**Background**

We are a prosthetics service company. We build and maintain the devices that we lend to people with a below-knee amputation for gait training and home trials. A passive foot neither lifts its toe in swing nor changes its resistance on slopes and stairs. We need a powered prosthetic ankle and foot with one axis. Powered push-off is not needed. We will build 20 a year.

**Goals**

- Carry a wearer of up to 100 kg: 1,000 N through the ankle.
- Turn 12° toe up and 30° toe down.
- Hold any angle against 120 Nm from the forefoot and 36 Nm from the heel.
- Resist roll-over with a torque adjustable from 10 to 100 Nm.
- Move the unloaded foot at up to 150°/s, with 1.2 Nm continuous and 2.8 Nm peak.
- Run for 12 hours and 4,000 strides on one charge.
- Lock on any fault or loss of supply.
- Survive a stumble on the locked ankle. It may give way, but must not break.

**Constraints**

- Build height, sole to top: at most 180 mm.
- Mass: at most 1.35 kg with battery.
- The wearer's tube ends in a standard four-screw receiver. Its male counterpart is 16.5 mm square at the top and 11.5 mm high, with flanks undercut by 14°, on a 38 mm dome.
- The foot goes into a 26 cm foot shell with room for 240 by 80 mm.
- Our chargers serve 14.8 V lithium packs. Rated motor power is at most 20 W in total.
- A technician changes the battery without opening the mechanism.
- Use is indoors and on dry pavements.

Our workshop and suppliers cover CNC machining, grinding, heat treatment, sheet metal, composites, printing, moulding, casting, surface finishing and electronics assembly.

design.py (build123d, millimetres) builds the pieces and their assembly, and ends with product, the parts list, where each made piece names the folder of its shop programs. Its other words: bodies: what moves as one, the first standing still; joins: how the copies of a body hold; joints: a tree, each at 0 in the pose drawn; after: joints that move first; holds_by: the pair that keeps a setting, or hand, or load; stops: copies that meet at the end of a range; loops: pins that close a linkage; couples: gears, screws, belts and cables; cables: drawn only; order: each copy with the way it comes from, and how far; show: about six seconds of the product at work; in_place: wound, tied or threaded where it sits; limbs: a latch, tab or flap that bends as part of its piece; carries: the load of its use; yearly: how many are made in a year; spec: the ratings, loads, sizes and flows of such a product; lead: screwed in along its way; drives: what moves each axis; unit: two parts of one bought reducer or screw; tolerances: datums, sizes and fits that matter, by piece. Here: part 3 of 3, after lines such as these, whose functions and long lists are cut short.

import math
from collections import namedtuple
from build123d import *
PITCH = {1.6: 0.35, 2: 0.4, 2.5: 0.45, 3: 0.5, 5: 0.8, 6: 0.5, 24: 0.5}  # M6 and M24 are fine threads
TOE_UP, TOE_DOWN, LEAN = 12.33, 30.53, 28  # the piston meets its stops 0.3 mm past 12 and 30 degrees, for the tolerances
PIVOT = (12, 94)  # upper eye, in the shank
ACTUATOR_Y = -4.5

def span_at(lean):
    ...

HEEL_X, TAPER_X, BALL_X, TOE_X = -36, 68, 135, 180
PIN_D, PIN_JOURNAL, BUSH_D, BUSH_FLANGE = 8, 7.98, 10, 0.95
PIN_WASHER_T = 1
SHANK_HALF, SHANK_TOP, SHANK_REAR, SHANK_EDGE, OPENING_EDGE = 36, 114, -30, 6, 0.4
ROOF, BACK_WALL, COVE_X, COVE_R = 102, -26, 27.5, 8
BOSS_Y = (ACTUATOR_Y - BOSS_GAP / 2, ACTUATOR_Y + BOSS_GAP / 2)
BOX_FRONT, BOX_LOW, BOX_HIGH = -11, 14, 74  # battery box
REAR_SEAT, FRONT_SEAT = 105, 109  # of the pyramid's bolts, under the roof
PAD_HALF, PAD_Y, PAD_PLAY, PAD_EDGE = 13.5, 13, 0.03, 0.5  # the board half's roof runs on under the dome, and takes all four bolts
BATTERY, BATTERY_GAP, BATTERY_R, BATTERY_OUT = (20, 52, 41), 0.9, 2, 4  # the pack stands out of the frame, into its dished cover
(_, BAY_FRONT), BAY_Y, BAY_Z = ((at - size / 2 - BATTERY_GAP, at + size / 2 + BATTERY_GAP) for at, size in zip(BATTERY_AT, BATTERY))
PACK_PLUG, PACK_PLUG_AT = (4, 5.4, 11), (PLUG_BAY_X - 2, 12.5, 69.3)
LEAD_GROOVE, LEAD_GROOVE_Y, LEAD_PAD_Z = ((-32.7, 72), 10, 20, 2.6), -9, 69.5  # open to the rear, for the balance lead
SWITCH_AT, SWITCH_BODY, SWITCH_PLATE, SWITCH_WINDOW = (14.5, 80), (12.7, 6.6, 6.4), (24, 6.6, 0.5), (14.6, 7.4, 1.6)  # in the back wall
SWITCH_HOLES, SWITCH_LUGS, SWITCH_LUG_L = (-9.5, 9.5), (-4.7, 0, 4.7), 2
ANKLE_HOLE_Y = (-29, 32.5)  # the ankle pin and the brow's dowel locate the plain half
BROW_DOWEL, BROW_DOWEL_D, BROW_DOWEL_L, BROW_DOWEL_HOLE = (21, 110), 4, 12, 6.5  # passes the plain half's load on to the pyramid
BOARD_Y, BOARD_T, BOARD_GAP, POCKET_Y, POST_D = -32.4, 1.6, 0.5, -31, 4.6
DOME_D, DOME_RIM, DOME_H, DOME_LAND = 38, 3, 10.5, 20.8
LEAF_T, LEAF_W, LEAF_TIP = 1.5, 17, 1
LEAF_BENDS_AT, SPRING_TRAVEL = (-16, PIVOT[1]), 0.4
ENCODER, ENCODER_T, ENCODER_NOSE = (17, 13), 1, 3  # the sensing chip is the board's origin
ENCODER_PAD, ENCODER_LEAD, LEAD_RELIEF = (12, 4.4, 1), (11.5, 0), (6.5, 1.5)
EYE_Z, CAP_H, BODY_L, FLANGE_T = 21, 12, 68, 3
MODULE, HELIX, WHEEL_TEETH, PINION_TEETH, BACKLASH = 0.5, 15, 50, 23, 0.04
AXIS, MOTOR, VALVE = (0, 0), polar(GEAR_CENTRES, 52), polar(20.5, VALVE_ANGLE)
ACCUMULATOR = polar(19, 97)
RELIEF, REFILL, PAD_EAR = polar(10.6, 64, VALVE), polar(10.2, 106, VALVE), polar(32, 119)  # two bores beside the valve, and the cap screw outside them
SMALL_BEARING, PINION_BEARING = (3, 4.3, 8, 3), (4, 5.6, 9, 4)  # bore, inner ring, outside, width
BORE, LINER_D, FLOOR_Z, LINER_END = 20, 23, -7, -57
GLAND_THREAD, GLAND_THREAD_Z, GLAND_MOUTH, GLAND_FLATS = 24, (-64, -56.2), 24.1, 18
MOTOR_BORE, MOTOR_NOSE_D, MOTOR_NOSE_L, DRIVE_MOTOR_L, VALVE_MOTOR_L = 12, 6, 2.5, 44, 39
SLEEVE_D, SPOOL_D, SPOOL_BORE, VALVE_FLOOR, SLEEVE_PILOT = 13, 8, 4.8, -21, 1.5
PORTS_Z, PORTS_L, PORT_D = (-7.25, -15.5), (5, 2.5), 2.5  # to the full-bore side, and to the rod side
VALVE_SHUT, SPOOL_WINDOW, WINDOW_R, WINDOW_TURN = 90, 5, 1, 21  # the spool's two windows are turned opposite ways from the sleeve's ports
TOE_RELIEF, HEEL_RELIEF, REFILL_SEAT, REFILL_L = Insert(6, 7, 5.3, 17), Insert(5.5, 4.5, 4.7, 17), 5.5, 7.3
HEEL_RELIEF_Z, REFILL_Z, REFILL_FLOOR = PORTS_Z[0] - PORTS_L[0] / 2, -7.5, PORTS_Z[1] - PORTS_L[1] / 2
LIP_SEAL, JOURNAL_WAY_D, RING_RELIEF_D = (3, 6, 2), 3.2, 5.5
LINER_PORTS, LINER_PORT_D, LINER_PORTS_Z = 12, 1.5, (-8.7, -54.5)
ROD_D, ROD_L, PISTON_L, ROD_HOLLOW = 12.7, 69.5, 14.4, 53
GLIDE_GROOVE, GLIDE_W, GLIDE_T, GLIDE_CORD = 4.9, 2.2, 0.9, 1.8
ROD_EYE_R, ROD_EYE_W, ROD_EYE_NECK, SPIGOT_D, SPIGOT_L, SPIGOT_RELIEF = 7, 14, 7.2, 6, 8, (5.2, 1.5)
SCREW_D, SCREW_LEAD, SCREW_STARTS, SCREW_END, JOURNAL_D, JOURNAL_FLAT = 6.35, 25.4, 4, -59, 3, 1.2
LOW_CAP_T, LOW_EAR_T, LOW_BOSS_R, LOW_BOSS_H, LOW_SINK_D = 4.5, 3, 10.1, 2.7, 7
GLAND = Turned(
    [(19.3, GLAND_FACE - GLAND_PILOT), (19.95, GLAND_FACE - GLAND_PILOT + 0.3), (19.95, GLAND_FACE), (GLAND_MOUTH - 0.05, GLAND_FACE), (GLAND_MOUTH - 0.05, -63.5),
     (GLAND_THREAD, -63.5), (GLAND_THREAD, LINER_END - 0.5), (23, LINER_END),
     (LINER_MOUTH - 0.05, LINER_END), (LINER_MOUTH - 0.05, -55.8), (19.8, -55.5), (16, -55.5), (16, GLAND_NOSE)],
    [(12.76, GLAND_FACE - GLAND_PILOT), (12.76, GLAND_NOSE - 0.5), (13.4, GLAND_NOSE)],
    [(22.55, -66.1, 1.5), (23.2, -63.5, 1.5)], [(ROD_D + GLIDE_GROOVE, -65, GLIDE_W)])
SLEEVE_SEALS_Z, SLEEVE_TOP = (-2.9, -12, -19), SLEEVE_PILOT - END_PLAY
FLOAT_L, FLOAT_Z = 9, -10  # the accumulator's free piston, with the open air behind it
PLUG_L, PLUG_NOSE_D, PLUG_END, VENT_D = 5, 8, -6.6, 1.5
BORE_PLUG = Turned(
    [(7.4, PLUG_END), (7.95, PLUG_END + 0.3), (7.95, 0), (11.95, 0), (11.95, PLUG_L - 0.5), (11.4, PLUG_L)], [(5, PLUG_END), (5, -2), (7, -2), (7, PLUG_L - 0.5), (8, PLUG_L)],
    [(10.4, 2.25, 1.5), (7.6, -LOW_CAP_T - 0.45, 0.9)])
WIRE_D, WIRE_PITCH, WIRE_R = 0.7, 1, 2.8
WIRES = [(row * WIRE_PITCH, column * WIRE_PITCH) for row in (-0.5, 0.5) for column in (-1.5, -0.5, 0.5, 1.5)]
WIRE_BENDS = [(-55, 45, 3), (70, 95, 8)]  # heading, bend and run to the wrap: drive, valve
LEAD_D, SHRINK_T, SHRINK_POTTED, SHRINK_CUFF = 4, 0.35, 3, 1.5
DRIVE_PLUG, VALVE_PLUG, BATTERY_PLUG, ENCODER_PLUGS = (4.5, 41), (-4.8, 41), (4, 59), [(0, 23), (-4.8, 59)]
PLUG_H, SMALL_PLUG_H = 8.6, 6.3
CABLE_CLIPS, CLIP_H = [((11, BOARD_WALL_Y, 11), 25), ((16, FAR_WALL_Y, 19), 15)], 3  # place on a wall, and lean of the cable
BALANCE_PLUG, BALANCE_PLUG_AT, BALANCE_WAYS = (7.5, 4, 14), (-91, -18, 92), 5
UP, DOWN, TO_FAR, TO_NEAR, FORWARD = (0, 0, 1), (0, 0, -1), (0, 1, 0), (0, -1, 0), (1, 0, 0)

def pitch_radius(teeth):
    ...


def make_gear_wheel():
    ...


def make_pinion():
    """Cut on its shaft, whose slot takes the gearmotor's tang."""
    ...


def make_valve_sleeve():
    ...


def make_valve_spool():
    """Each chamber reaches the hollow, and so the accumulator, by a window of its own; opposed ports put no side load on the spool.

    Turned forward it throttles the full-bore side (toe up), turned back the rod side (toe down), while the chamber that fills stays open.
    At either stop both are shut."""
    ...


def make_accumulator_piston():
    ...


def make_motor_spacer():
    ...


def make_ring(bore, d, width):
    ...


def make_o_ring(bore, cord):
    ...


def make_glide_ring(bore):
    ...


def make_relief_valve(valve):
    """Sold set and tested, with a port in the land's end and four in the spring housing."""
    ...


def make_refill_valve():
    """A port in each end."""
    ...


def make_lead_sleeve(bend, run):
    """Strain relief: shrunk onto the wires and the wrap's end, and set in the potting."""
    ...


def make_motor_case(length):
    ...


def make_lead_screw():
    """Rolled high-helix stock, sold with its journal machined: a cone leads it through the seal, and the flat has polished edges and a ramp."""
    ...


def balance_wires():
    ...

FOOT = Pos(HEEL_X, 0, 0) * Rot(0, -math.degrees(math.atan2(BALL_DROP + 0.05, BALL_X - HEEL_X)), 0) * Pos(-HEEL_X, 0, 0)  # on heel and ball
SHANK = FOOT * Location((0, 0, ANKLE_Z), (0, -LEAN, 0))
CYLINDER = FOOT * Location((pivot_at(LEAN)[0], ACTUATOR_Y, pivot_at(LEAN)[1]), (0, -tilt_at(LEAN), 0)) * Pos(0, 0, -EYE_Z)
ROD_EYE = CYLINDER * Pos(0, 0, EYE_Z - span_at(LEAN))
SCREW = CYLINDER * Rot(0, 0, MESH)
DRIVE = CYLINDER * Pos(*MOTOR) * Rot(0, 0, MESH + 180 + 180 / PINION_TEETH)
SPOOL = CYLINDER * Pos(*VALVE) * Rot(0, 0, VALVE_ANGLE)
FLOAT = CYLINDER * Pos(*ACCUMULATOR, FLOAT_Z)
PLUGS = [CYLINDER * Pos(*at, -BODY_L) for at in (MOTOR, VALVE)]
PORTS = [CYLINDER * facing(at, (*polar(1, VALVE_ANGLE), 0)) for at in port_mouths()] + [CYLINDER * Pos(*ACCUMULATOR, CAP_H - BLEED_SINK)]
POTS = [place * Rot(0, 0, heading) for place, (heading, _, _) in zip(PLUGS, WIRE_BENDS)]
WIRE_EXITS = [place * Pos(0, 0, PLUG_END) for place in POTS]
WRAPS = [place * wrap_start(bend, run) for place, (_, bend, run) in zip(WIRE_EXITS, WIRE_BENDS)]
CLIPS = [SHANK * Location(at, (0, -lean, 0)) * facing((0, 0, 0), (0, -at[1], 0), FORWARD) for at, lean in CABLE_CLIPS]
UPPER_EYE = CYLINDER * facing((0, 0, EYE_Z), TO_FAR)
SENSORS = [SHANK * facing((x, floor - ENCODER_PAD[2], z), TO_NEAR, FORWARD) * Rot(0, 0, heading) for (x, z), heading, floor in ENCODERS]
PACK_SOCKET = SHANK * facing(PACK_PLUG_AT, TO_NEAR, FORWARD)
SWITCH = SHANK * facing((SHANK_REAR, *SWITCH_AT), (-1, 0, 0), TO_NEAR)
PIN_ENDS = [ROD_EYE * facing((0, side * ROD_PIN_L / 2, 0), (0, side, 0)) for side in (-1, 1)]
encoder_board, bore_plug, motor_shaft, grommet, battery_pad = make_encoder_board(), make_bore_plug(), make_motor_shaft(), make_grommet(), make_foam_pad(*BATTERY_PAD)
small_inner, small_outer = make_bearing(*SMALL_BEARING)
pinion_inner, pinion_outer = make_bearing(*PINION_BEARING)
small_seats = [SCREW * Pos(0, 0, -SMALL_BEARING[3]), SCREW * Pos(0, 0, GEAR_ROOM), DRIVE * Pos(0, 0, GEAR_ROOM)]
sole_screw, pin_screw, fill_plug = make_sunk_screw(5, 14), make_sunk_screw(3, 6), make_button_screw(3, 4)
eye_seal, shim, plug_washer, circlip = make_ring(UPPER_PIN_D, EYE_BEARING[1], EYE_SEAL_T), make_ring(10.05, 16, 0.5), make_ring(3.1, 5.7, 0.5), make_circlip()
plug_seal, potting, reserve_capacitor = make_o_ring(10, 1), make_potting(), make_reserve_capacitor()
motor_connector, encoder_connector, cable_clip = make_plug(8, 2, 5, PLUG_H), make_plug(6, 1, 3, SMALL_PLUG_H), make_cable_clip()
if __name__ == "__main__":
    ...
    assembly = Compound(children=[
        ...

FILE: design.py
        *[place * Pos(0, 0, PIN_WASHER_T - 0.04) * pin_screw for place in PIN_ENDS],  # Pin screw
        SCREW * make_lead_screw(),  # Lead screw-1
        SCREW * make_gear_wheel(),  # Gear wheel-1
        SCREW * Pos(0, 0, FLOOR_Z) * make_ring(*LIP_SEAL),  # Shaft seal-1
        *[place * small_inner for place in small_seats],  # Small bearing inner
        *[place * small_outer for place in small_seats],  # Small bearing outer
        DRIVE * make_pinion(),  # Pinion-1
        DRIVE * Pos(0, 0, -PINION_BEARING[3]) * pinion_inner,  # Pinion bearing inner-1
        DRIVE * Pos(0, 0, -PINION_BEARING[3]) * pinion_outer,  # Pinion bearing outer-1
        DRIVE * Pos(0, 0, FLOOR_Z) * make_motor_case(DRIVE_MOTOR_L),  # Drive motor-1
        DRIVE * Pos(0, 0, FLOOR_Z) * motor_shaft,  # Drive motor shaft-1
        PLUGS[0] * Pos(0, 0, PLUG_L) * make_motor_spacer(),  # Motor spacer-1
        SPOOL * make_valve_sleeve(),  # Valve sleeve-1
        SPOOL * Pos(0, 0, SLEEVE_SEALS_Z[0]) * make_o_ring(11, 1),  # Upper sleeve seal-1
        SPOOL * Pos(0, 0, SLEEVE_SEALS_Z[1]) * make_o_ring(10.5, 1),  # Middle sleeve seal-1
        SPOOL * Pos(0, 0, SLEEVE_SEALS_Z[2]) * make_o_ring(10, 1),  # Lower sleeve seal-1
        SPOOL * make_valve_spool(),  # Valve spool-1
        SPOOL * Pos(0, 0, VALVE_FLOOR - MOTOR_NOSE_L) * make_motor_case(VALVE_MOTOR_L),  # Valve motor-1
        SPOOL * Pos(0, 0, VALVE_FLOOR - MOTOR_NOSE_L) * motor_shaft,  # Valve motor shaft-1
        CYLINDER * Pos(*RELIEF, -TOE_RELIEF.land) * make_relief_valve(TOE_RELIEF),  # Toe relief valve-1
        CYLINDER * Pos(*RELIEF, HEEL_RELIEF_Z) * Rot(180, 0, 0) * make_relief_valve(HEEL_RELIEF),  # Heel relief valve-1
        CYLINDER * Pos(*REFILL, REFILL_Z) * make_refill_valve(),  # Refill valve-1
        FLOAT * make_accumulator_piston(),  # Accumulator piston-1
        FLOAT * Pos(0, 0, -FLOAT_L / 2) * make_o_ring(7, GLIDE_CORD),  # Accumulator seal-1
        FLOAT * Pos(0, 0, -FLOAT_L / 2) * make_glide_ring(MOTOR_BORE - 2 * GLIDE_T),  # Accumulator glide ring-1
        *[place * bore_plug for place in PLUGS],  # Bore plug

        *[place * grommet for place in POTS],  # Grommet
        *[place * potting for place in POTS],  # Potting
        WIRE_EXITS[0] * make_lead_sleeve(*WIRE_BENDS[0][1:]),  # Drive lead sleeve-1
        WIRE_EXITS[1] * make_lead_sleeve(*WIRE_BENDS[1][1:]),  # Valve lead sleeve-1
        *[place * cable_clip for place in CLIPS],  # Cable clip
        *[place * Pos(0, 0, BORE_PLUG.grooves[0][1]) * plug_seal for place in PLUGS],  # Plug seal
        *[place * Pos(0, 0, -LOW_CAP_T - 0.85) * Rot(0, 0, 90) * circlip for place in PLUGS],  # Circlip
        *[place * plug_washer for place in PORTS],  # Sealing washer
        *[place * Pos(0, 0, 0.5) * fill_plug for place in PORTS],  # Bleed screw
    ])


# ---- Product
def point(place, *at):
    return [round(v, 3) for v in (place * Pos(*at)).position]


def way(place, *along):
    return [round(v, 5) for v in (place * Pos(*along)).position - place.position]


def copies(name, count):
    return [f"{name}-{k + 1}" for k in range(count)]


def made(folder, material, finish, *threads):
    return {"folder": folder, "material": material, "finish": finish, **({"threads": list(threads)} if threads else {})}


def bought(name, material, finish, grams, **more):
    return {"bought": name, "material": material, "finish": finish, "grams": grams, **more}


def thread(male, d, z0, z1):
    return {"male": male, "d": d, "pitch": PITCH[d], "from": [0, 0, z0], "to": [0, 0, z1]}


def put(names, side, travel):
    return {"put": [names] if isinstance(names, str) else names, "from": list(side), "travel": travel}


def over_foot(at, along, body="foot"):
    return [body, point(FOOT, *at), way(FOOT, *along)]


def in_shank(at, along):
    return ["shank", point(SHANK, *at), way(SHANK, *along)]


def clipped(k):
    return ["shank", point(CLIPS[k], 0, 0, CLIP_H), way(SHANK * Rot(0, -CABLE_CLIPS[k][1], 0), *UP)]


def plugged(at, height):
    return in_shank((at[0], BOARD_Y + height, at[1]), TO_NEAR)


def on_cylinder(place, *at):
    return ["cylinder", point(place, *at), way(place, *DOWN)]


def motor_wires(k, tail_z):
    """Two rows of four, from a motor's tail through grommet, potting and sleeve to the wrap."""
    return [{"d": WIRE_D, "finish": "black plastic", "through": [
        on_cylinder(WIRE_EXITS[k], *at, tail_z + BODY_L - PLUG_END), on_cylinder(WIRE_EXITS[k], *at, 0),
        on_cylinder(WRAPS[k], *at, WIRE_BENDS[k][2]), on_cylinder(WRAPS[k], *at, 0)]} for at in WIRES]


def power_wire(finish, *through):
    return {"d": 1.2, "finish": finish, "through": list(through)}


def at_pack_plug(pole, end):
    return ["shank", point(PACK_SOCKET, 0, pole, end * PACK_PLUG[2] / 2), TO_NEAR]


def pack_lead(pole):
    """It doubles back behind the socket, which gives the slack to lift the pack out before it is unplugged."""
    z = PACK_PLUG_AT[2] + pole
    return [in_shank((-27, 4 - pole, BAY_Z[1] - BATTERY_GAP), (-0.3, 0.6, 0.75)), in_shank((-29.2, 13, z), TO_FAR), in_shank((-29.2, 18, z), TO_FAR),
            in_shank((-25.6, 21.6, z), FORWARD), at_pack_plug(pole, -1)]


def out_of_bay(pole):
    return [at_pack_plug(pole, 1), in_shank((PACK_PLUG_AT[0], 2 + 0.8 * pole, BOX_HIGH + 0.5), UP)]


def switch_lug(k):
    return ["shank", point(SWITCH, SWITCH_LUGS[k], 0, -SWITCH_BODY[2] - SWITCH_LUG_L), way(SWITCH, 0, 0, 1 if k == 0 else -1)]


def to_board(pole):
    return [in_shank((-17, -4, 80 + 0.7 * pole), (0.6, -0.8, 0)), in_shank((-8.5, -11.5 + 0.7 * pole, 75 + 0.7 * pole), (0.5, -0.5, -0.7)),
            in_shank((-2, -17, 63 + pole), (0.7, -0.4, -0.6)), plugged((BATTERY_PLUG[0], BATTERY_PLUG[1] + pole), PLUG_H)]


def balance_wire(dz):
    """From the pack's top edge, up the groove under the cover, to the plug."""
    x, y = SHANK_REAR + 1.7, LEAD_GROOVE_Y / 2 + 0.55 * dz
    return {"d": 1.2, "finish": "#1c2c6c plastic", "through": [
        in_shank((x, y, BAY_Z[1] - BATTERY_GAP), UP), in_shank((x, y, BOX_HIGH), UP), in_shank((-33, y - 1, 83), (-0.5, -0.3, 0.8)),
        ["shank", point(FOOT * Pos(*BALANCE_PLUG_AT), BALANCE_PLUG[0] / 2, 0, dz), [-1, 0, 0]]]}


ALUMINIUM, SATIN = "aluminium 7075-T6", "aluminium"
EYE_END, ROD_END, BEHIND = way(CYLINDER, *UP), way(CYLINDER, *DOWN), way(SHANK, -1, 0, 0)
HEEL_STRIKE = [round(v, 3) for v in (Vector(point(FOOT, HEEL_X + 10, 0, 0)) - Vector(point(SHANK, 0, 0, SHANK_TOP + DOME_H))).normalized()]  # from the pyramid to the heel
STROKE = [span_at(-TOE_UP) - span_at(LEAN), span_at(TOE_DOWN) - span_at(LEAN)]
FLEX = math.degrees(SPRING_TRAVEL / math.dist(PIVOT, LEAF_BENDS_AT))
DRIVE_MOTOR = "brushless DC gear motor 12 mm, 15 V 10 W, 2.6 mNm, Hall sensors, gearhead 62:1 with sealed shaft, threaded nose, notched rear flange"
VALVE_MOTOR = "brushless DC gear motor 12 mm, 15 V 10 W, 2.6 mNm, Hall sensors, gearhead 35:1 with sealed shaft, threaded nose, notched rear flange"
LEAD_SCREW = "high-helix lead screw 6.35 x 25.4, four starts, with flanged, vented polymer nut"
SHRINK_SLEEVE = "adhesive-lined heat-shrink sleeve, 3:1"
SMALL_BALL_BEARING = "deep groove ball bearing 693, 3 x 8 x 3, open, 0.18 kN static"
ON_LEAF = ["Clevis-1", *copies("Clevis screw", 2), "Clevis magnet-1", "Upper pin-1", *copies("Eye shim", 2)]
SLEEVE_SEALS = ["Upper sleeve seal-1", "Middle sleeve seal-1", "Lower sleeve seal-1"]
CARTRIDGES = ["Heel relief valve-1", "Refill valve-1", "Toe relief valve-1"]
PACK_FOAM, LEAD_SLEEVES = [*copies("Battery pad", 2), "Foam band-1"], ["Drive lead sleeve-1", "Valve lead sleeve-1"]
DOME_BOLTS = copies("Rear dome bolt", 2) + copies("Front dome bolt", 2)
MOTOR_NOSE = [thread(True, MOTOR_NOSE_D, 0, MOTOR_NOSE_L)]


def stride(lean, seconds):
    """The ankle moves to a lean, and the accumulator takes up the oil that the rod displaces."""
    return {"move": {"ankle": LEAN - lean, "series spring": 0, "accumulator": (span_at(LEAN) - span_at(lean)) * (ROD_D / MOTOR_BORE) ** 2}, "seconds": seconds}


product = {
    "name": "Semi-powered robotic ankle prosthesis",
    "yearly": 20,
    "pieces": {
        "Foot plate": made("foot_plate", ALUMINIUM, "#17181c paint"),
        "Foot bracket": made("foot_bracket", ALUMINIUM, SATIN),
        "Sole nut": made("sole_nut", "stainless steel 303", "stainless steel"),
        "Ankle pin": made("ankle_pin", "stainless steel 420", "stainless steel"),
        "Eye spacer": made("eye_spacer", "stainless steel 303", "stainless steel"),
        "Rod pin": made("rod_pin", "stainless steel 420", "stainless steel"),
        "Pin washer": made("pin_washer", "stainless steel 303", "stainless steel"),
        "Shank board half": made("shank_board_half", ALUMINIUM, SATIN),
        "Shank plain half": made("shank_plain_half", ALUMINIUM, SATIN),
        "Pyramid": made("pyramid", "stainless steel 420", "stainless steel"),
        "Leaf spring": made("leaf_spring", "spring steel", "blackened steel"),
        "Clevis": made("clevis", "alloy steel 42CrMo4", "blackened steel"),
        "Upper pin": made("upper_pin", "bearing steel 100Cr6", "blackened steel"),
        "Stop cup": made("stop_cup", "alloy steel 42CrMo4", "blackened steel"),
        "Battery cover": made("battery_cover", ALUMINIUM, SATIN),
        "Control board": made("control_board", "FR4", "#14142a plastic"),
        "Encoder board": made("encoder_board", "FR4", "#14142a plastic"),
        "Actuator body": made("actuator_body", ALUMINIUM, SATIN, thread(False, GLAND_THREAD, *GLAND_THREAD_Z)),
        "Gear cap": made("gear_cap", ALUMINIUM, SATIN),
        "Lower cap": made("lower_cap", ALUMINIUM, SATIN),
        "Cylinder liner": made("cylinder_liner", "alloy steel 42CrMo4", "steel"),
        "Gland": made("gland", "phosphor bronze", "bronze", thread(True, GLAND_THREAD, GLAND.grooves[1][1] + GLAND.grooves[1][2] / 2, LINER_END)),
        "Piston rod": made("piston_rod", "stainless steel 303", "chrome", thread(False, SPIGOT_D, -ROD_L, SPIGOT_L + 1.5 - ROD_L)),
        "Rod eye": made("rod_eye", "stainless steel 303", "stainless steel", thread(True, SPIGOT_D, ROD_EYE_NECK + SPIGOT_RELIEF[1], ROD_EYE_NECK + SPIGOT_L)),
        "Gear wheel": made("gear_wheel", "alloy steel 42CrMo4", "steel"),
        "Pinion": made("pinion", "alloy steel 42CrMo4", "steel"),
        "Valve sleeve": made("valve_sleeve", "stainless steel 420", "stainless steel"),
        "Valve spool": made("valve_spool", "stainless steel 420", "stainless steel"),
        "Accumulator piston": made("accumulator_piston", "acetal (POM)", "white plastic"),
        "Bore plug": made("bore_plug", ALUMINIUM, SATIN),
        "Motor spacer": made("motor_spacer", "acetal (POM)", "white plastic"),
        "Drive motor": bought(DRIVE_MOTOR, "steel", "blackened steel", 26, threads=MOTOR_NOSE),
        "Drive motor shaft": bought(DRIVE_MOTOR, "steel", "steel", 0.5),
        "Valve motor": bought(VALVE_MOTOR, "steel", "blackened steel", 23, threads=MOTOR_NOSE),
        "Valve motor shaft": bought(VALVE_MOTOR, "steel", "steel", 0.5),
        "Lead screw": bought(LEAD_SCREW, "stainless steel 304", "stainless steel", 11),
        "Lead nut": bought(LEAD_SCREW, "acetal (POM)", "#d8c878 plastic", 2),
        "Toe relief valve": bought("miniature relief valve cartridge 6 x 17, self-locking press-in, end inlet, set to 170 bar, 4 L/min at 200 bar", "stainless steel 303", "stainless steel", 2.4),
        "Heel relief valve": bought("miniature relief valve cartridge 5.5 x 17, self-locking press-in, side inlet, set to 170 bar, 2 L/min at 200 bar", "stainless steel 303", "stainless steel", 1.9),
        "Refill valve": bought("miniature check valve cartridge 5.5 x 7.3, self-locking press-in, opens at 0.07 bar, 1.2 L/min at 1 bar, for 280 bar", "stainless steel 303", "stainless steel", 0.9),
        "Eye bearing": bought("full-complement drawn cup needle roller bearing HN 1010, 10 x 14 x 10, 11 kN static", "bearing steel 100Cr6", "steel", 4.6),
        "Felt ring": bought("oiled felt washer 10 x 14 x 1", "felt", "grey felt", 0.03),
        "Small bearing inner": bought(SMALL_BALL_BEARING, "bearing steel 100Cr6", "steel", 0.2),
        "Small bearing outer": bought(SMALL_BALL_BEARING, "bearing steel 100Cr6", "steel", 0.4),
        "Pinion bearing inner": {"bought": "BEARING 684"},
        "Pinion bearing outer": {"bought": "BEARING 684"},
        "Ankle bush": bought("PTFE-lined flanged plain bush 8 x 10 x 7.5", "phosphor bronze", "steel", 2),
        "Rod bush": bought("PTFE-lined plain bush 8 x 10 x 7", "phosphor bronze", "steel", 1.5),
        "Thrust washer": bought("PTFE thrust washer 8 x 13 x 0.5", "PTFE", "grey plastic", 0.1),
        "Eye shim": bought("shim washer DIN 988 10 x 16 x 0.5", "steel", "steel", 0.5),
        "Brow dowel": {"bought": "ISO2338 4x12"},
        "Cap dowel": {"bought": "ISO2338 2x6"},
        "Valve pin": {"bought": "ISO2338 2x6"},
        "Circlip": bought("circlip DIN 471 8 x 0.8", "spring steel", "steel", 0.2, flexible=True),
        "Cap seal": bought("O-ring 45 x 1 NBR", "rubber NBR", "black rubber", 0.2),
        "Liner seal": {"bought": "ORING 21x1"},
        "Gland seal": {"bought": "ORING 22.5x1"},
        "Rod seal": {"bought": "ORING 14x1.8"},
        "Piston seal": {"bought": "ORING 15x1.8"},
        "Upper sleeve seal": {"bought": "ORING 11x1"},
        "Middle sleeve seal": {"bought": "ORING 10.5x1"},
        "Lower sleeve seal": {"bought": "ORING 10x1"},
        "Plug seal": {"bought": "ORING 10x1"},
        "Accumulator seal": {"bought": "ORING 7x1.8"},
        "Piston glide ring": bought("PTFE glide ring seal, double-acting, for a 20 bore, ISO 7425-1, 400 bar", "PTFE", "#2f7f7a plastic", 0.3, flexible=True),
        "Accumulator glide ring": bought("PTFE glide ring seal, double-acting, for a 12 bore, ISO 7425-1, 400 bar", "PTFE", "#2f7f7a plastic", 0.2, flexible=True),
        "Rod glide ring": bought("PTFE glide ring seal, double-acting, for a 12.7 rod, ISO 7425-2, 400 bar", "PTFE", "#2f7f7a plastic", 0.2, flexible=True),
        "Rod wiper": bought("PTFE scraper ring for a 12.7 rod", "PTFE", "#2f7f7a plastic", 0.3),
        "Shaft seal": bought("rotary pressure seal 3 x 6 x 2, double-acting PTFE glide ring in an FKM ring, 300 bar", "rubber FKM", "black rubber", 0.1),
        "Grommet": bought("NBR multi-wire sealing grommet for a 7 bore, eight holes", "rubber NBR", "black rubber", 0.2),
        "Potting": bought("oil-resistant epoxy potting resin", "epoxy resin", "black plastic", 0.2),
        "Drive lead sleeve": bought(SHRINK_SLEEVE, "polyolefin", "black rubber", 0.1, flexible=True),
        "Valve lead sleeve": bought(SHRINK_SLEEVE, "polyolefin", "black rubber", 0.1, flexible=True),
        "Cable clip": bought("self-adhesive clip for a 4 mm cable", "PA6", "black plastic", 0.1),
        "Guide ring": bought("split PTFE piston guide ring 20 x 17 x 3.9", "PTFE", "#6b5a3c plastic", 0.7, flexible=True),
        "Sealing washer": bought("copper sealing washer 3 x 5.7 x 0.5", "copper", "copper", 0.1),
        "Bleed screw": {"bought": "ISO7380 M3x4"},
        "Bracket screw": {"bought": "ISO4762 M5x14", "finish": "zinc steel"},
        "Rear dome bolt": {"bought": "ISO4762 M5x14"},
        "Front dome bolt": {"bought": "ISO7380 M5x10"},
        "Sole screw": {"bought": "ISO10642 M5x14"},
        "Pin screw": {"bought": "ISO10642 M3x6", "finish": "stainless steel"},
        "Set screw": {"bought": "ISO4026 M3x3", "finish": "blackened steel"},
        "Pyramid screw": {"bought": "ISO4762 M3x50", "finish": "blackened steel"},
        "Brow screw": {"bought": "ISO4762 M3x35", "finish": "blackened steel"},
        "Frame screw": {"bought": "ISO4762 M3x16"},
        "Root screw": {"bought": "ISO4762 M3x25"},
        "Clevis screw": {"bought": "ISO4762 M3x6"},
        "Gear cap screw": {"bought": "ISO4762 M2.5x16"},
        "Lower cap screw": {"bought": "ISO4762 M2.5x10"},
        "Flange screw": {"bought": "ISO4762 M1.6x4"},
        "Board screw": {"bought": "ISO4762 M2x5", "finish": "blackened steel"},
        "Encoder screw": {"bought": "ISO4762 M2x5"},
        "Cover screw": {"bought": "ISO4762 M2x5"},
        "Switch screw": {"bought": "ISO4762 M2x5"},
        "Ankle magnet": bought("diametric ring magnet 17 x 13 x 3", "neodymium", "nickel", 2),
        "Clevis magnet": bought("diametric disc magnet 3 x 3", "neodymium", "nickel", 0.2),
        "Battery": bought("lithium polymer battery 4S 14.8 V 1050 mAh in a shrink sleeve, with protection circuit and thermistor", "lithium polymer", "#24408c plastic", 89),
        "Battery pad": bought("self-adhesive foam pad 46 x 30 x 1.2", "foam", "black foam", 0.3),
        "Foam band": bought("self-adhesive foam tape, 6 wide and 1.2 thick", "foam", "black foam", 0.2),
        "Lead pad": bought("self-adhesive foam pad 8 x 5 x 1.2", "foam", "black foam", 0.01),
        "Reserve capacitor": bought("prismatic pulse supercapacitor 6.8 mF 20 V, 0.4 ohm, insulated case, solder tabs", "stainless steel 304", "grey plastic", 6),
        "Balance plug": bought("JST XH plug, 5 ways, on the pack's balance lead", "PA6", "white plastic", 0.5),
        "Pack plug": bought("Molex MicroBlade wire-to-wire socket and plug, 2 ways, 2 A", "PA6", "white plastic", 0.4),
        "Power switch": bought("miniature slide switch with mounting plate and flush, slotted slider, 28 V DC 6 A", "PA6", "black plastic", 2.5),
        "Motor connector": bought("JST PH socket and plug, 8 ways, 2 A", "PA6", "white plastic", 1),
        "Battery connector": bought("JST PH socket and plug, 2 ways, 2 A", "PA6", "white plastic", 0.4),
        "Encoder connector": bought("JST SH socket and plug, 6 ways, 1 A", "PA6", "white plastic", 0.2),
    },
    "bodies": {
        "foot": ["Foot plate-1", "Foot bracket-1"],
        "shank": [
            "Shank board half-1", "Shank plain half-1", "Pyramid-1", *DOME_BOLTS, "Ankle pin-1", "Brow dowel-1", "Pyramid screw-1", "Brow screw-1", *copies("Frame screw", 2),
            "Pack plug-1", "Power switch-1", *copies("Switch screw", 2),
            *copies("Stop cup", 2), "Leaf spring-1", *copies("Root screw", 2), "Control board-1", *copies("Reserve capacitor", 2), *copies("Board screw", 4),
            *copies("Motor connector", 2), *copies("Encoder connector", 2), "Battery connector-1", *copies("Encoder board", 2), *copies("Encoder screw", 4),
            "Battery-1", *PACK_FOAM, "Lead pad-1", "Battery cover-1", *copies("Cover screw", 4), "Balance plug-1", *copies("Cable clip", 2), *ON_LEAF],
        "cylinder": [
            "Actuator body-1", "Gear cap-1", "Cap seal-1", *copies("Cap dowel", 2), *copies("Valve pin", 2), *copies("Gear cap screw", 4), "Lower cap-1", *copies("Lower cap screw", 4),
            *copies("Felt ring", 2), *copies("Potting", 2), *LEAD_SLEEVES,
            "Eye bearing-1", "Cylinder liner-1", "Gland-1", "Liner seal-1", "Gland seal-1", "Rod seal-1", "Rod glide ring-1", "Rod wiper-1", "Shaft seal-1",
            *copies("Small bearing outer", 3), "Pinion bearing outer-1", "Drive motor-1", "Motor spacer-1", "Valve sleeve-1", *SLEEVE_SEALS, *CARTRIDGES,
            "Valve motor-1", *copies("Bore plug", 2), *copies("Grommet", 2), *copies("Plug seal", 2), *copies("Circlip", 2), *copies("Sealing washer", 3), *copies("Bleed screw", 3)],
        "rod": [
            "Piston rod-1", "Guide ring-1", "Piston seal-1", "Piston glide ring-1", "Lead nut-1", *copies("Flange screw", 2), "Rod eye-1", "Set screw-1", "Rod pin-1",
            *copies("Eye spacer", 2), *copies("Pin washer", 2), *copies("Pin screw", 2)],
        "screw": ["Lead screw-1", "Gear wheel-1", "Small bearing inner-1", "Small bearing inner-2"],
        "pinion": ["Pinion-1", "Drive motor shaft-1", "Small bearing inner-3", "Pinion bearing inner-1"],
        "spool": ["Valve spool-1", "Valve motor shaft-1"],
        "float": ["Accumulator piston-1", "Accumulator seal-1", "Accumulator glide ring-1"],
    },
    # Every screw but the bleed screws takes medium thread locker. So does the gland, drawn to 5 N m, and it seals the gearheads' noses,
    # which are drawn to 0.5 N m by the motors' notches: the motors run dry. Pressed bearings also take retaining compound.
    "joins": [
        *[[name, "Foot bracket-1", "press"] for name in copies("Ankle bush", 2) + copies("Rod bush", 2)],
        ["Ankle magnet-1", "Foot bracket-1", "glue"],  # with a pole toward the encoder's chip at the middle of the ankle's travel
        *[[name, "Shank board half-1", "press"] for name in ["Ankle pin-1", "Brow dowel-1", "Stop cup-1"]],
        ["Stop cup-2", "Shank plain half-1", "press"],
        *[[name, "Control board-1", "solder"] for name in [*copies("Motor connector", 2), *copies("Encoder connector", 2), "Battery connector-1"]],
        *[[name, "Control board-1", "solder"] for name in copies("Reserve capacitor", 2)],
        *[[name, "Battery-1", "glue"] for name in PACK_FOAM],
        ["Lead pad-1", "Battery cover-1", "glue"],
        ["Clevis magnet-1", "Clevis-1", "glue"],
        ["Upper pin-1", "Clevis-1", "press"],
        *[[name, "Gear cap-1", "press"] for name in ["Eye bearing-1", "Small bearing outer-2", "Small bearing outer-3", *copies("Valve pin", 2)]],
        *[[name, "Actuator body-1", "press"] for name in ["Small bearing outer-1", "Pinion bearing outer-1", "Shaft seal-1", *copies("Cap dowel", 2), *CARTRIDGES]],
        ["Gear wheel-1", "Lead screw-1", "glue"],  # the flat carries the torque, the bond the thrust
        ["Rod eye-1", "Piston rod-1", "glue"],  # thread locker: the screw's torque passes here both ways
        ["Pack plug-1", "Shank plain half-1", "glue"],  # by its socket
        *[[name, "Lower cap-1", "glue"] for name in copies("Bore plug", 2)],  # weak thread locker keeps each lead's heading
        ["Cable clip-1", "Shank board half-1", "glue"],
        ["Cable clip-2", "Shank plain half-1", "glue"],
        *[[f"Potting-{k}", name, "glue"] for k, sleeve in enumerate(LEAD_SLEEVES, 1) for name in (f"Bore plug-{k}", f"Grommet-{k}", sleeve)],
    ],
    "joints": [
        {"name": "ankle", "type": "hinge", "on": "foot", "moves": "shank", "at": point(SHANK, 0, 0, 0), "axis": TO_FAR, "range": [LEAN - TOE_DOWN, LEAN + TOE_UP],
         "after": {"series spring": 0}},
        {"name": "upper pivot", "type": "hinge", "on": "series spring", "moves": "cylinder", "at": point(UPPER_EYE, 0, 0, 0), "axis": TO_FAR},
        {"name": "stroke", "type": "slide", "on": "cylinder", "moves": "rod", "at": point(CYLINDER, 0, 0, LINER_END), "axis": ROD_END, "range": STROKE,
         "after": {"series spring": 0}},
        {"name": "lead screw", "type": "hinge", "on": "cylinder", "moves": "screw", "at": point(SCREW, 0, 0, 0), "axis": EYE_END},
        {"name": "pinion", "type": "hinge", "on": "cylinder", "moves": "pinion", "at": point(DRIVE, 0, 0, 0), "axis": EYE_END},
        {"name": "valve", "type": "hinge", "on": "cylinder", "moves": "spool", "at": point(SPOOL, 0, 0, PORTS_Z[0]), "axis": EYE_END, "range": [-VALVE_SHUT, VALVE_SHUT]},
        {"name": "accumulator", "type": "slide", "on": "cylinder", "moves": "float", "at": point(FLOAT, 0, 0, 0), "axis": ROD_END,
         "range": [FLOAT_Z, BODY_L + FLOAT_Z - FLOAT_L], "holds_by": "load"},
    ],
    "limbs": [
        {"name": "series spring", "of": "Leaf spring-1", "box": [[LEAF_BENDS_AT[0], BOSS_Y[0], PIVOT[1] - LEAF_T], [LEAF_TIP + 1, BOSS_Y[1], PIVOT[1] + LEAF_T]],
         "at": point(SHANK, LEAF_BENDS_AT[0], ACTUATOR_Y, LEAF_BENDS_AT[1]), "axis": TO_FAR, "range": [-FLEX, FLEX], "with": ON_LEAF},
    ],
    "loops": [{"between": ["rod", "foot"], "at": point(ROD_EYE, 0, 0, 0), "axis": TO_FAR}],
    "stops": [
        {"joint": "stroke", "at": STROKE[0], "between": ["Piston rod-1", "Actuator body-1"]},
        {"joint": "stroke", "at": STROKE[1], "between": ["Piston rod-1", "Gland-1"]},
        *[{"joint": "series spring", "at": end, "between": ["Upper pin-1", "Stop cup-1"]} for end in (-FLEX, FLEX)],
        *[{"joint": "valve", "at": end, "between": ["Valve spool-1", "Valve pin-1"]} for end in (-VALVE_SHUT, VALVE_SHUT)],
        {"joint": "accumulator", "at": FLOAT_Z, "between": ["Accumulator piston-1", "Gear cap-1"]},
        {"joint": "accumulator", "at": BODY_L + FLOAT_Z - FLOAT_L, "between": ["Accumulator piston-1", "Lower cap-1"]},
    ],
    "couples": [
        {"follows": "lead screw", "drive": "stroke", "ratio": 360 / SCREW_LEAD, "between": ["Lead screw-1", "Lead nut-1"], "unit": True},
        {"follows": "pinion", "drive": "lead screw", "ratio": -WHEEL_TEETH / PINION_TEETH, "between": ["Pinion-1", "Gear wheel-1"]},
    ],
    # 2.6 mNm x 62 x 50/23 on the 25.4 lead is 49 N at 57 %, 46 N at 10 W, and 6 mNm at the 2 A limit 114 N. Glide rings and wiper drag 8 N,
    # the accumulator's piston 3 N, and the oil 8 N at 150 degrees a second. That leaves 1.26 N m at rest on the shortest arm, 33 mm toe down,
    # 1.28 N m at full speed in mid swing, and over 2.8 N m peak; a shod foot asks 0.5 N m.
    # The open air presses the accumulator. At a heel strike of 200 degrees a second the full-bore side fills through 17 mm2 with 0.5 bar of suction.
    # The brake is the valve. Toe up, 150 N m upright is 101 bar on the 20 mm piston, and 120 N m on the shortest arm 116 bar;
    # toe down, 36 N m from the heel is 41 bar on the rod side. The notches brake a roll-over with 10 to 100 N m from 45 to 64 degrees,
    # 11 Hall counts, and shut at 72. The processor finds the spool's angle on its stop, where the ankle is locked, at each start.
    # Under an overload the relief valves let the ankle yield, either way, at any angle of the spool and without current.
    "drives": [
        {"joint": "ankle", "by": ["Drive motor-1", "Drive motor shaft-1"], "rated": 1.2, "peak": 2.8, "speed": 150, "brake": True},
        {"joint": "valve", "by": ["Valve motor-1", "Valve motor shaft-1"], "rated": 0.07, "peak": 0.16, "speed": 1800},
    ],
    # Rails: VBAT 14.8 V, 2 A, from the pack through its plug, the power switch, fuse and clamp; VHOLD, from VBAT through a diode and backed by
    # both reserve capacitors; 5 V and 3.3 V, step-down converters on VHOLD. 0.85 W and 2 J a stride take 12.4 of the pack's 15.5 Wh in 12 hours.
    # Drive motor: bridge U3 on VBAT, Hall sensors on 5 V to U2; socket J2, first cable. It is off while the valve moves.
    # Valve motor, which works the brake: bridge U4 on VHOLD, Hall sensors to U2; socket J3, second cable.
    # Ankle and spring encoders: 3.3 V and SPI of U1; sockets J4 and J5, third and fourth cable.
    # Pack: J1, red and black wires; it is charged in place through the blue ones, its balance lead.
    # Stop: button SW2 pulls the drive bridge's sleep line low and tells U1, which shuts the valve. So it does when the pack runs low or is cut off:
    # the reserve gives 0.65 J, and shutting takes 0.33 J. The gearhead then keeps the balanced spool shut without current.
    # All leads have slack for the board to come out and be unplugged. The pack is unplugged and changed through its cover alone.
    "cables": [
        {"d": LEAD_D, "finish": "white plastic", "through": [
            on_cylinder(WRAPS[0], 0, 0, 0), over_foot((47, 3, 48.8), (0.6, -0.8, 0), "cylinder"), over_foot((63.5, -40.5, 41.5), (-0.7, -0.6, -0.3)),
            in_shank((17, -19.5, 2), (-0.6, 0.35, 0.75)), clipped(0), in_shank((DRIVE_PLUG[0] + 1, -12, DRIVE_PLUG[1] - 12), (-0.15, 0, 1)), plugged(DRIVE_PLUG, PLUG_H)]},
        {"d": LEAD_D, "finish": "white plastic", "through": [
            on_cylinder(WRAPS[1], 0, 0, 0), over_foot((42.5, 44.5, 42.5), (0.1, 1, -0.1), "cylinder"), over_foot((26, 60, 19.5), (-0.8, -0.5, -0.35)),
            in_shank((18, 26, 8.5), (-0.05, -0.15, 1)), clipped(1), in_shank((8.5, 26, 35), (-0.75, -0.2, 0.6)),
            in_shank((VALVE_PLUG[0] - 1, 9, VALVE_PLUG[1]), TO_NEAR), plugged(VALVE_PLUG, PLUG_H)]},
        {"d": 2, "finish": "black rubber", "through": [["shank", point(SENSORS[0], *ENCODER_LEAD, ENCODER_T), TO_NEAR],
            in_shank((-6, 4, 24), (-0.4, -0.9, 0.15)), in_shank((-9, -5, 33), (0, -0.6, 0.8)), in_shank((-6.5, -16, 33), (0.3, -0.5, -0.8)), plugged(ENCODER_PLUGS[0], SMALL_PLUG_H)]},
        {"d": 2, "finish": "black rubber", "through": [
            ["shank", point(SENSORS[1], *ENCODER_LEAD, ENCODER_T), TO_NEAR], in_shank((-16, -4, 84), (-0.5, -0.6, -0.6)),
            in_shank((-19, -14, 79), (0.4, -0.85, -0.3)), in_shank((-8.5, -17.5, 73), (0.4, 0.1, -0.9)), plugged(ENCODER_PLUGS[1], SMALL_PLUG_H)]},
        *motor_wires(0, FLOOR_Z - DRIVE_MOTOR_L),
        *motor_wires(1, VALVE_FLOOR - MOTOR_NOSE_L - VALVE_MOTOR_L),
        power_wire("red plastic", *pack_lead(1)),
        power_wire("red plastic", *out_of_bay(1), switch_lug(0)),
        power_wire("red plastic", switch_lug(1), *to_board(1)),
        power_wire("black plastic", *pack_lead(-1)),
        power_wire("black plastic", *out_of_bay(-1), *to_board(-1)),
        *[balance_wire(dz) for dz in balance_wires()],
    ],
    "order": [
        {"group": "gear cap", "steps": [
            {"put": ["Gear cap-1"]},
            put("Eye bearing-1", TO_NEAR, 30),
            put("Felt ring-1", TO_NEAR, 10),
            put("Felt ring-2", TO_FAR, 10),
            put(copies("Valve pin", 2), ROD_END, 10),
            put(["Small bearing outer-2", "Small bearing inner-2"], ROD_END, 15),
            put(["Small bearing outer-3", "Small bearing inner-3"], ROD_END, 15)]},
        {"group": "valve", "steps": [{"put": ["Valve sleeve-1"]}, *[put(name, ROD_END, 25) for name in SLEEVE_SEALS]]},
        {"group": "float", "steps": [{"put": ["Accumulator piston-1"]}, put("Accumulator seal-1", ROD_END, 10), put("Accumulator glide ring-1", ROD_END, 10)]},
        {"group": "liner", "steps": [{"put": ["Cylinder liner-1"]}, put("Liner seal-1", EYE_END, 10)]},
        {"group": "piston", "steps": [
            {"put": ["Piston rod-1"]}, put("Piston seal-1", EYE_END, 20), put("Piston glide ring-1", EYE_END, 20), put("Guide ring-1", EYE_END, 15),
            put("Lead nut-1", EYE_END, 30), put(copies("Flange screw", 2), EYE_END, 10), put("Lead screw-1", EYE_END, 30)]},
        {"group": "gland", "steps": [{"put": ["Gland-1"]}, put("Gland seal-1", ROD_END, 8), put("Rod seal-1", ROD_END, 12), put("Rod glide ring-1", ROD_END, 12)]},
        *[{"group": f"plug {k}", "steps": [{"put": [f"Bore plug-{k}"]}, put(f"Plug seal-{k}", EYE_END, 8), put(f"Grommet-{k}", EYE_END, 15)]} for k in (1, 2)],
        {"group": "lower cap", "steps": [{"put": ["Lower cap-1"]}, put("Rod wiper-1", EYE_END, 10)]},
        {"group": "spring", "steps": [
            {"put": ["Clevis-1"]}, put("Clevis magnet-1", TO_FAR, 8), put("Leaf spring-1", way(SHANK, *UP), 20), put(copies("Clevis screw", 2), way(SHANK, *UP), 15)]},

        {"group": "actuator", "steps": [
            {"put": ["Actuator body-1"]},
            put("Shaft seal-1", ROD_END, 70),
            put(["Small bearing outer-1", "Small bearing inner-1"], EYE_END, 12),
            put(["Pinion bearing outer-1", "Pinion bearing inner-1"], EYE_END, 12),
            put(copies("Cap dowel", 2), EYE_END, 10),
            *[put(name, EYE_END, 30) for name in CARTRIDGES],
            put(["Drive motor-1", "Drive motor shaft-1"], ROD_END, 75),
            put(["Valve motor-1", "Valve motor shaft-1"], ROD_END, 60),
            put("@valve", EYE_END, 30),
            put("Valve spool-1", EYE_END, 30),
            put("@float", ROD_END, 65),
            put("@liner", ROD_END, 70),
            put("@piston", ROD_END, 85),
            put("Gear wheel-1", EYE_END, 15),
            {**put("Pinion-1", EYE_END, 15), "lead": -math.tau * pitch_radius(PINION_TEETH) / math.tan(math.radians(HELIX)), "at": point(DRIVE, 0, 0, 0)},
            put("Cap seal-1", EYE_END, 15),
            put("@gear cap", EYE_END, 20),
            put(copies("Gear cap screw", 4), EYE_END, 25),
            put("@gland", ROD_END, 60),
            put("Motor spacer-1", ROD_END, 25),
            put("@plug 1", ROD_END, 15),
            put("@plug 2", ROD_END, 15),
            put("@lower cap", ROD_END, 50),
            put(copies("Lower cap screw", 4), ROD_END, 15),
            put(copies("Circlip", 2), ROD_END, 8),
            put(LEAD_SLEEVES, ROD_END, 8),
            {"put": copies("Potting", 2), "in_place": "poured"},
            put("Rod eye-1", ROD_END, 15),
            put(copies("Sealing washer", 2), way(PORTS[0], *UP), 8),
            put(copies("Bleed screw", 2), way(PORTS[0], *UP), 10),
            put("Sealing washer-3", EYE_END, 8),
            put("Bleed screw-3", EYE_END, 10),
            put("@spring", BEHIND, 35),
            put(copies("Eye shim", 2), EYE_END, 20),
            put("Upper pin-1", TO_FAR, 35)]},
        {"group": "board half", "steps": [
            {"put": ["Shank board half-1"]}, put("Stop cup-1", TO_FAR, 35), put("Pyramid-1", way(SHANK, *UP), 10), put(DOME_BOLTS, way(SHANK, *DOWN), 20),
            put("Ankle pin-1", TO_FAR, 35), put("Brow dowel-1", TO_FAR, 25), put("Cable clip-1", TO_FAR, 30)]},
        {"group": "plain half", "steps": [
            {"put": ["Shank plain half-1"]}, put("Stop cup-2", TO_NEAR, 20), put(copies("Encoder board", 2), TO_NEAR, 30), put(copies("Encoder screw", 4), TO_NEAR, 35),
            put("Cable clip-2", TO_NEAR, 35), put("Pack plug-1", BEHIND, 20), put("Power switch-1", BEHIND, 15), put(copies("Switch screw", 2), BEHIND, 10)]},
        {"group": "board", "steps": [
            {"put": ["Control board-1"]}, put([*copies("Motor connector", 2), *copies("Encoder connector", 2), "Battery connector-1", *copies("Reserve capacitor", 2)], TO_FAR, 10)]},
        {"group": "pack", "steps": [
            {"put": ["Battery-1", "Balance plug-1"]}, put("Battery pad-1", BEHIND, 5), put(PACK_FOAM[1:], way(SHANK, *FORWARD), 12)]},
        {"group": "cover", "steps": [{"put": ["Battery cover-1"]}, put("Lead pad-1", way(SHANK, *FORWARD), 10)]},
        {"put": ["Foot bracket-1"]},
        put("Ankle magnet-1", TO_FAR, 10),
        put("Ankle bush-1", TO_NEAR, 12),
        put("Ankle bush-2", TO_FAR, 12),
        put("Rod bush-1", TO_NEAR, 12),
        put("Rod bush-2", TO_FAR, 20),
        put("Foot plate-1", way(FOOT, *DOWN), 15),
        put(copies("Sole screw", 3), way(FOOT, *DOWN), 20),
        put("Sole nut-1", way(FOOT, *DOWN), 12),
        put("Bracket screw-1", way(FOOT, *UP), 25),
        put("@actuator", EYE_END, 40),
        put(copies("Thrust washer", 2), way(FOOT, *FORWARD), 20),
        put(copies("Eye spacer", 2), way(FOOT, *FORWARD), 20),
        put("Rod pin-1", TO_NEAR, 40),
        put("Set screw-1", way(ROD_EYE, *FORWARD), 12),
        put("Pin washer-1", TO_NEAR, 10),
        put("Pin screw-1", TO_NEAR, 12),
        put("Pin washer-2", TO_FAR, 18),
        put("Pin screw-2", TO_FAR, 22),
        put("@board half", TO_NEAR, 75),
        put(copies("Root screw", 2), TO_FAR, 45),
        put("@plain half", TO_FAR, 45),
        put(["Pyramid screw-1", "Brow screw-1"], TO_NEAR, 55),
        put(copies("Frame screw", 2), TO_FAR, 45),
        put("@board", TO_NEAR, 25),
        put(copies("Board screw", 4), TO_NEAR, 12),
        put("@pack", BEHIND, 25),
        put("@cover", BEHIND, 12),
        put(copies("Cover screw", 4), BEHIND, 10),
    ],
    "show": [
        {"light": True, "seconds": 0.2}, stride(-5, 1.0), {"move": {"valve": -50}, "seconds": 0.2}, stride(10, 0.7), {"move": {"valve": 58}, "seconds": 0.2}, stride(-TOE_UP, 1.3),
        {"move": {"valve": VALVE_SHUT, "series spring": -FLEX, "ankle": LEAN + TOE_UP}, "seconds": 0.5}, {"move": {"valve": 0, "series spring": 0, "ankle": LEAN + TOE_UP}, "seconds": 0.4},
        stride(TOE_DOWN, 1.4), stride(LEAN, 0.3),
    ],
    # In each half the dowel's hole is placed from the joint face, the ankle pin's hole and the tongue's flank, within their play.
    "tolerances": {
        name: {"general": "ISO 2768-mK", "datums": [[BACK_WALL, 0, REAR_SEAT], [PIN_D / 2, floor - side, 0], [-PAD_HALF - play, PAD_Y / 2, BROW_DOWEL[1]]],
               "features": [{"at": [x, y, z], "size": "H7", "position": 0.02} for (x, z), y in ((AXIS, floor - side), (BROW_DOWEL, side * BROW_DOWEL_HOLE / 2))]}
        for name, side, floor, play in zip(("Shank board half", "Shank plain half"), (-1, 1), ANKLE_HOLE_Y, (0, PAD_PLAY))},
    "carries": [{"on": ["Pyramid-1"], "newtons": 1000, "way": HEEL_STRIKE}],
    "spec": {
        "grams": 1350, "volts": 14.8, "watts": 20, "run_hours": 12,
        "loads": [{"on": "Pyramid-1", "newtons": 1000, "way": way(SHANK, *DOWN)}, {"joint": "ankle", "newton_metres": 120}, {"in": "Actuator body-1", "bar": 200}],
        "flows": [{"of": "oil", "bar": bar, "in": point(CYLINDER, *chamber), "out": point(CYLINDER, *ACCUMULATOR, FLOAT_Z / 2), "open": {"valve": 0}, "shut": {"valve": shut}}
                  for bar, chamber, shut in ((116, (0, -BORE / 3, LINER_PORTS_Z[0] - 5), VALVE_SHUT), (41, (0, 1 - BORE / 2, LINER_PORTS_Z[1]), -VALVE_SHUT))],
    },
}
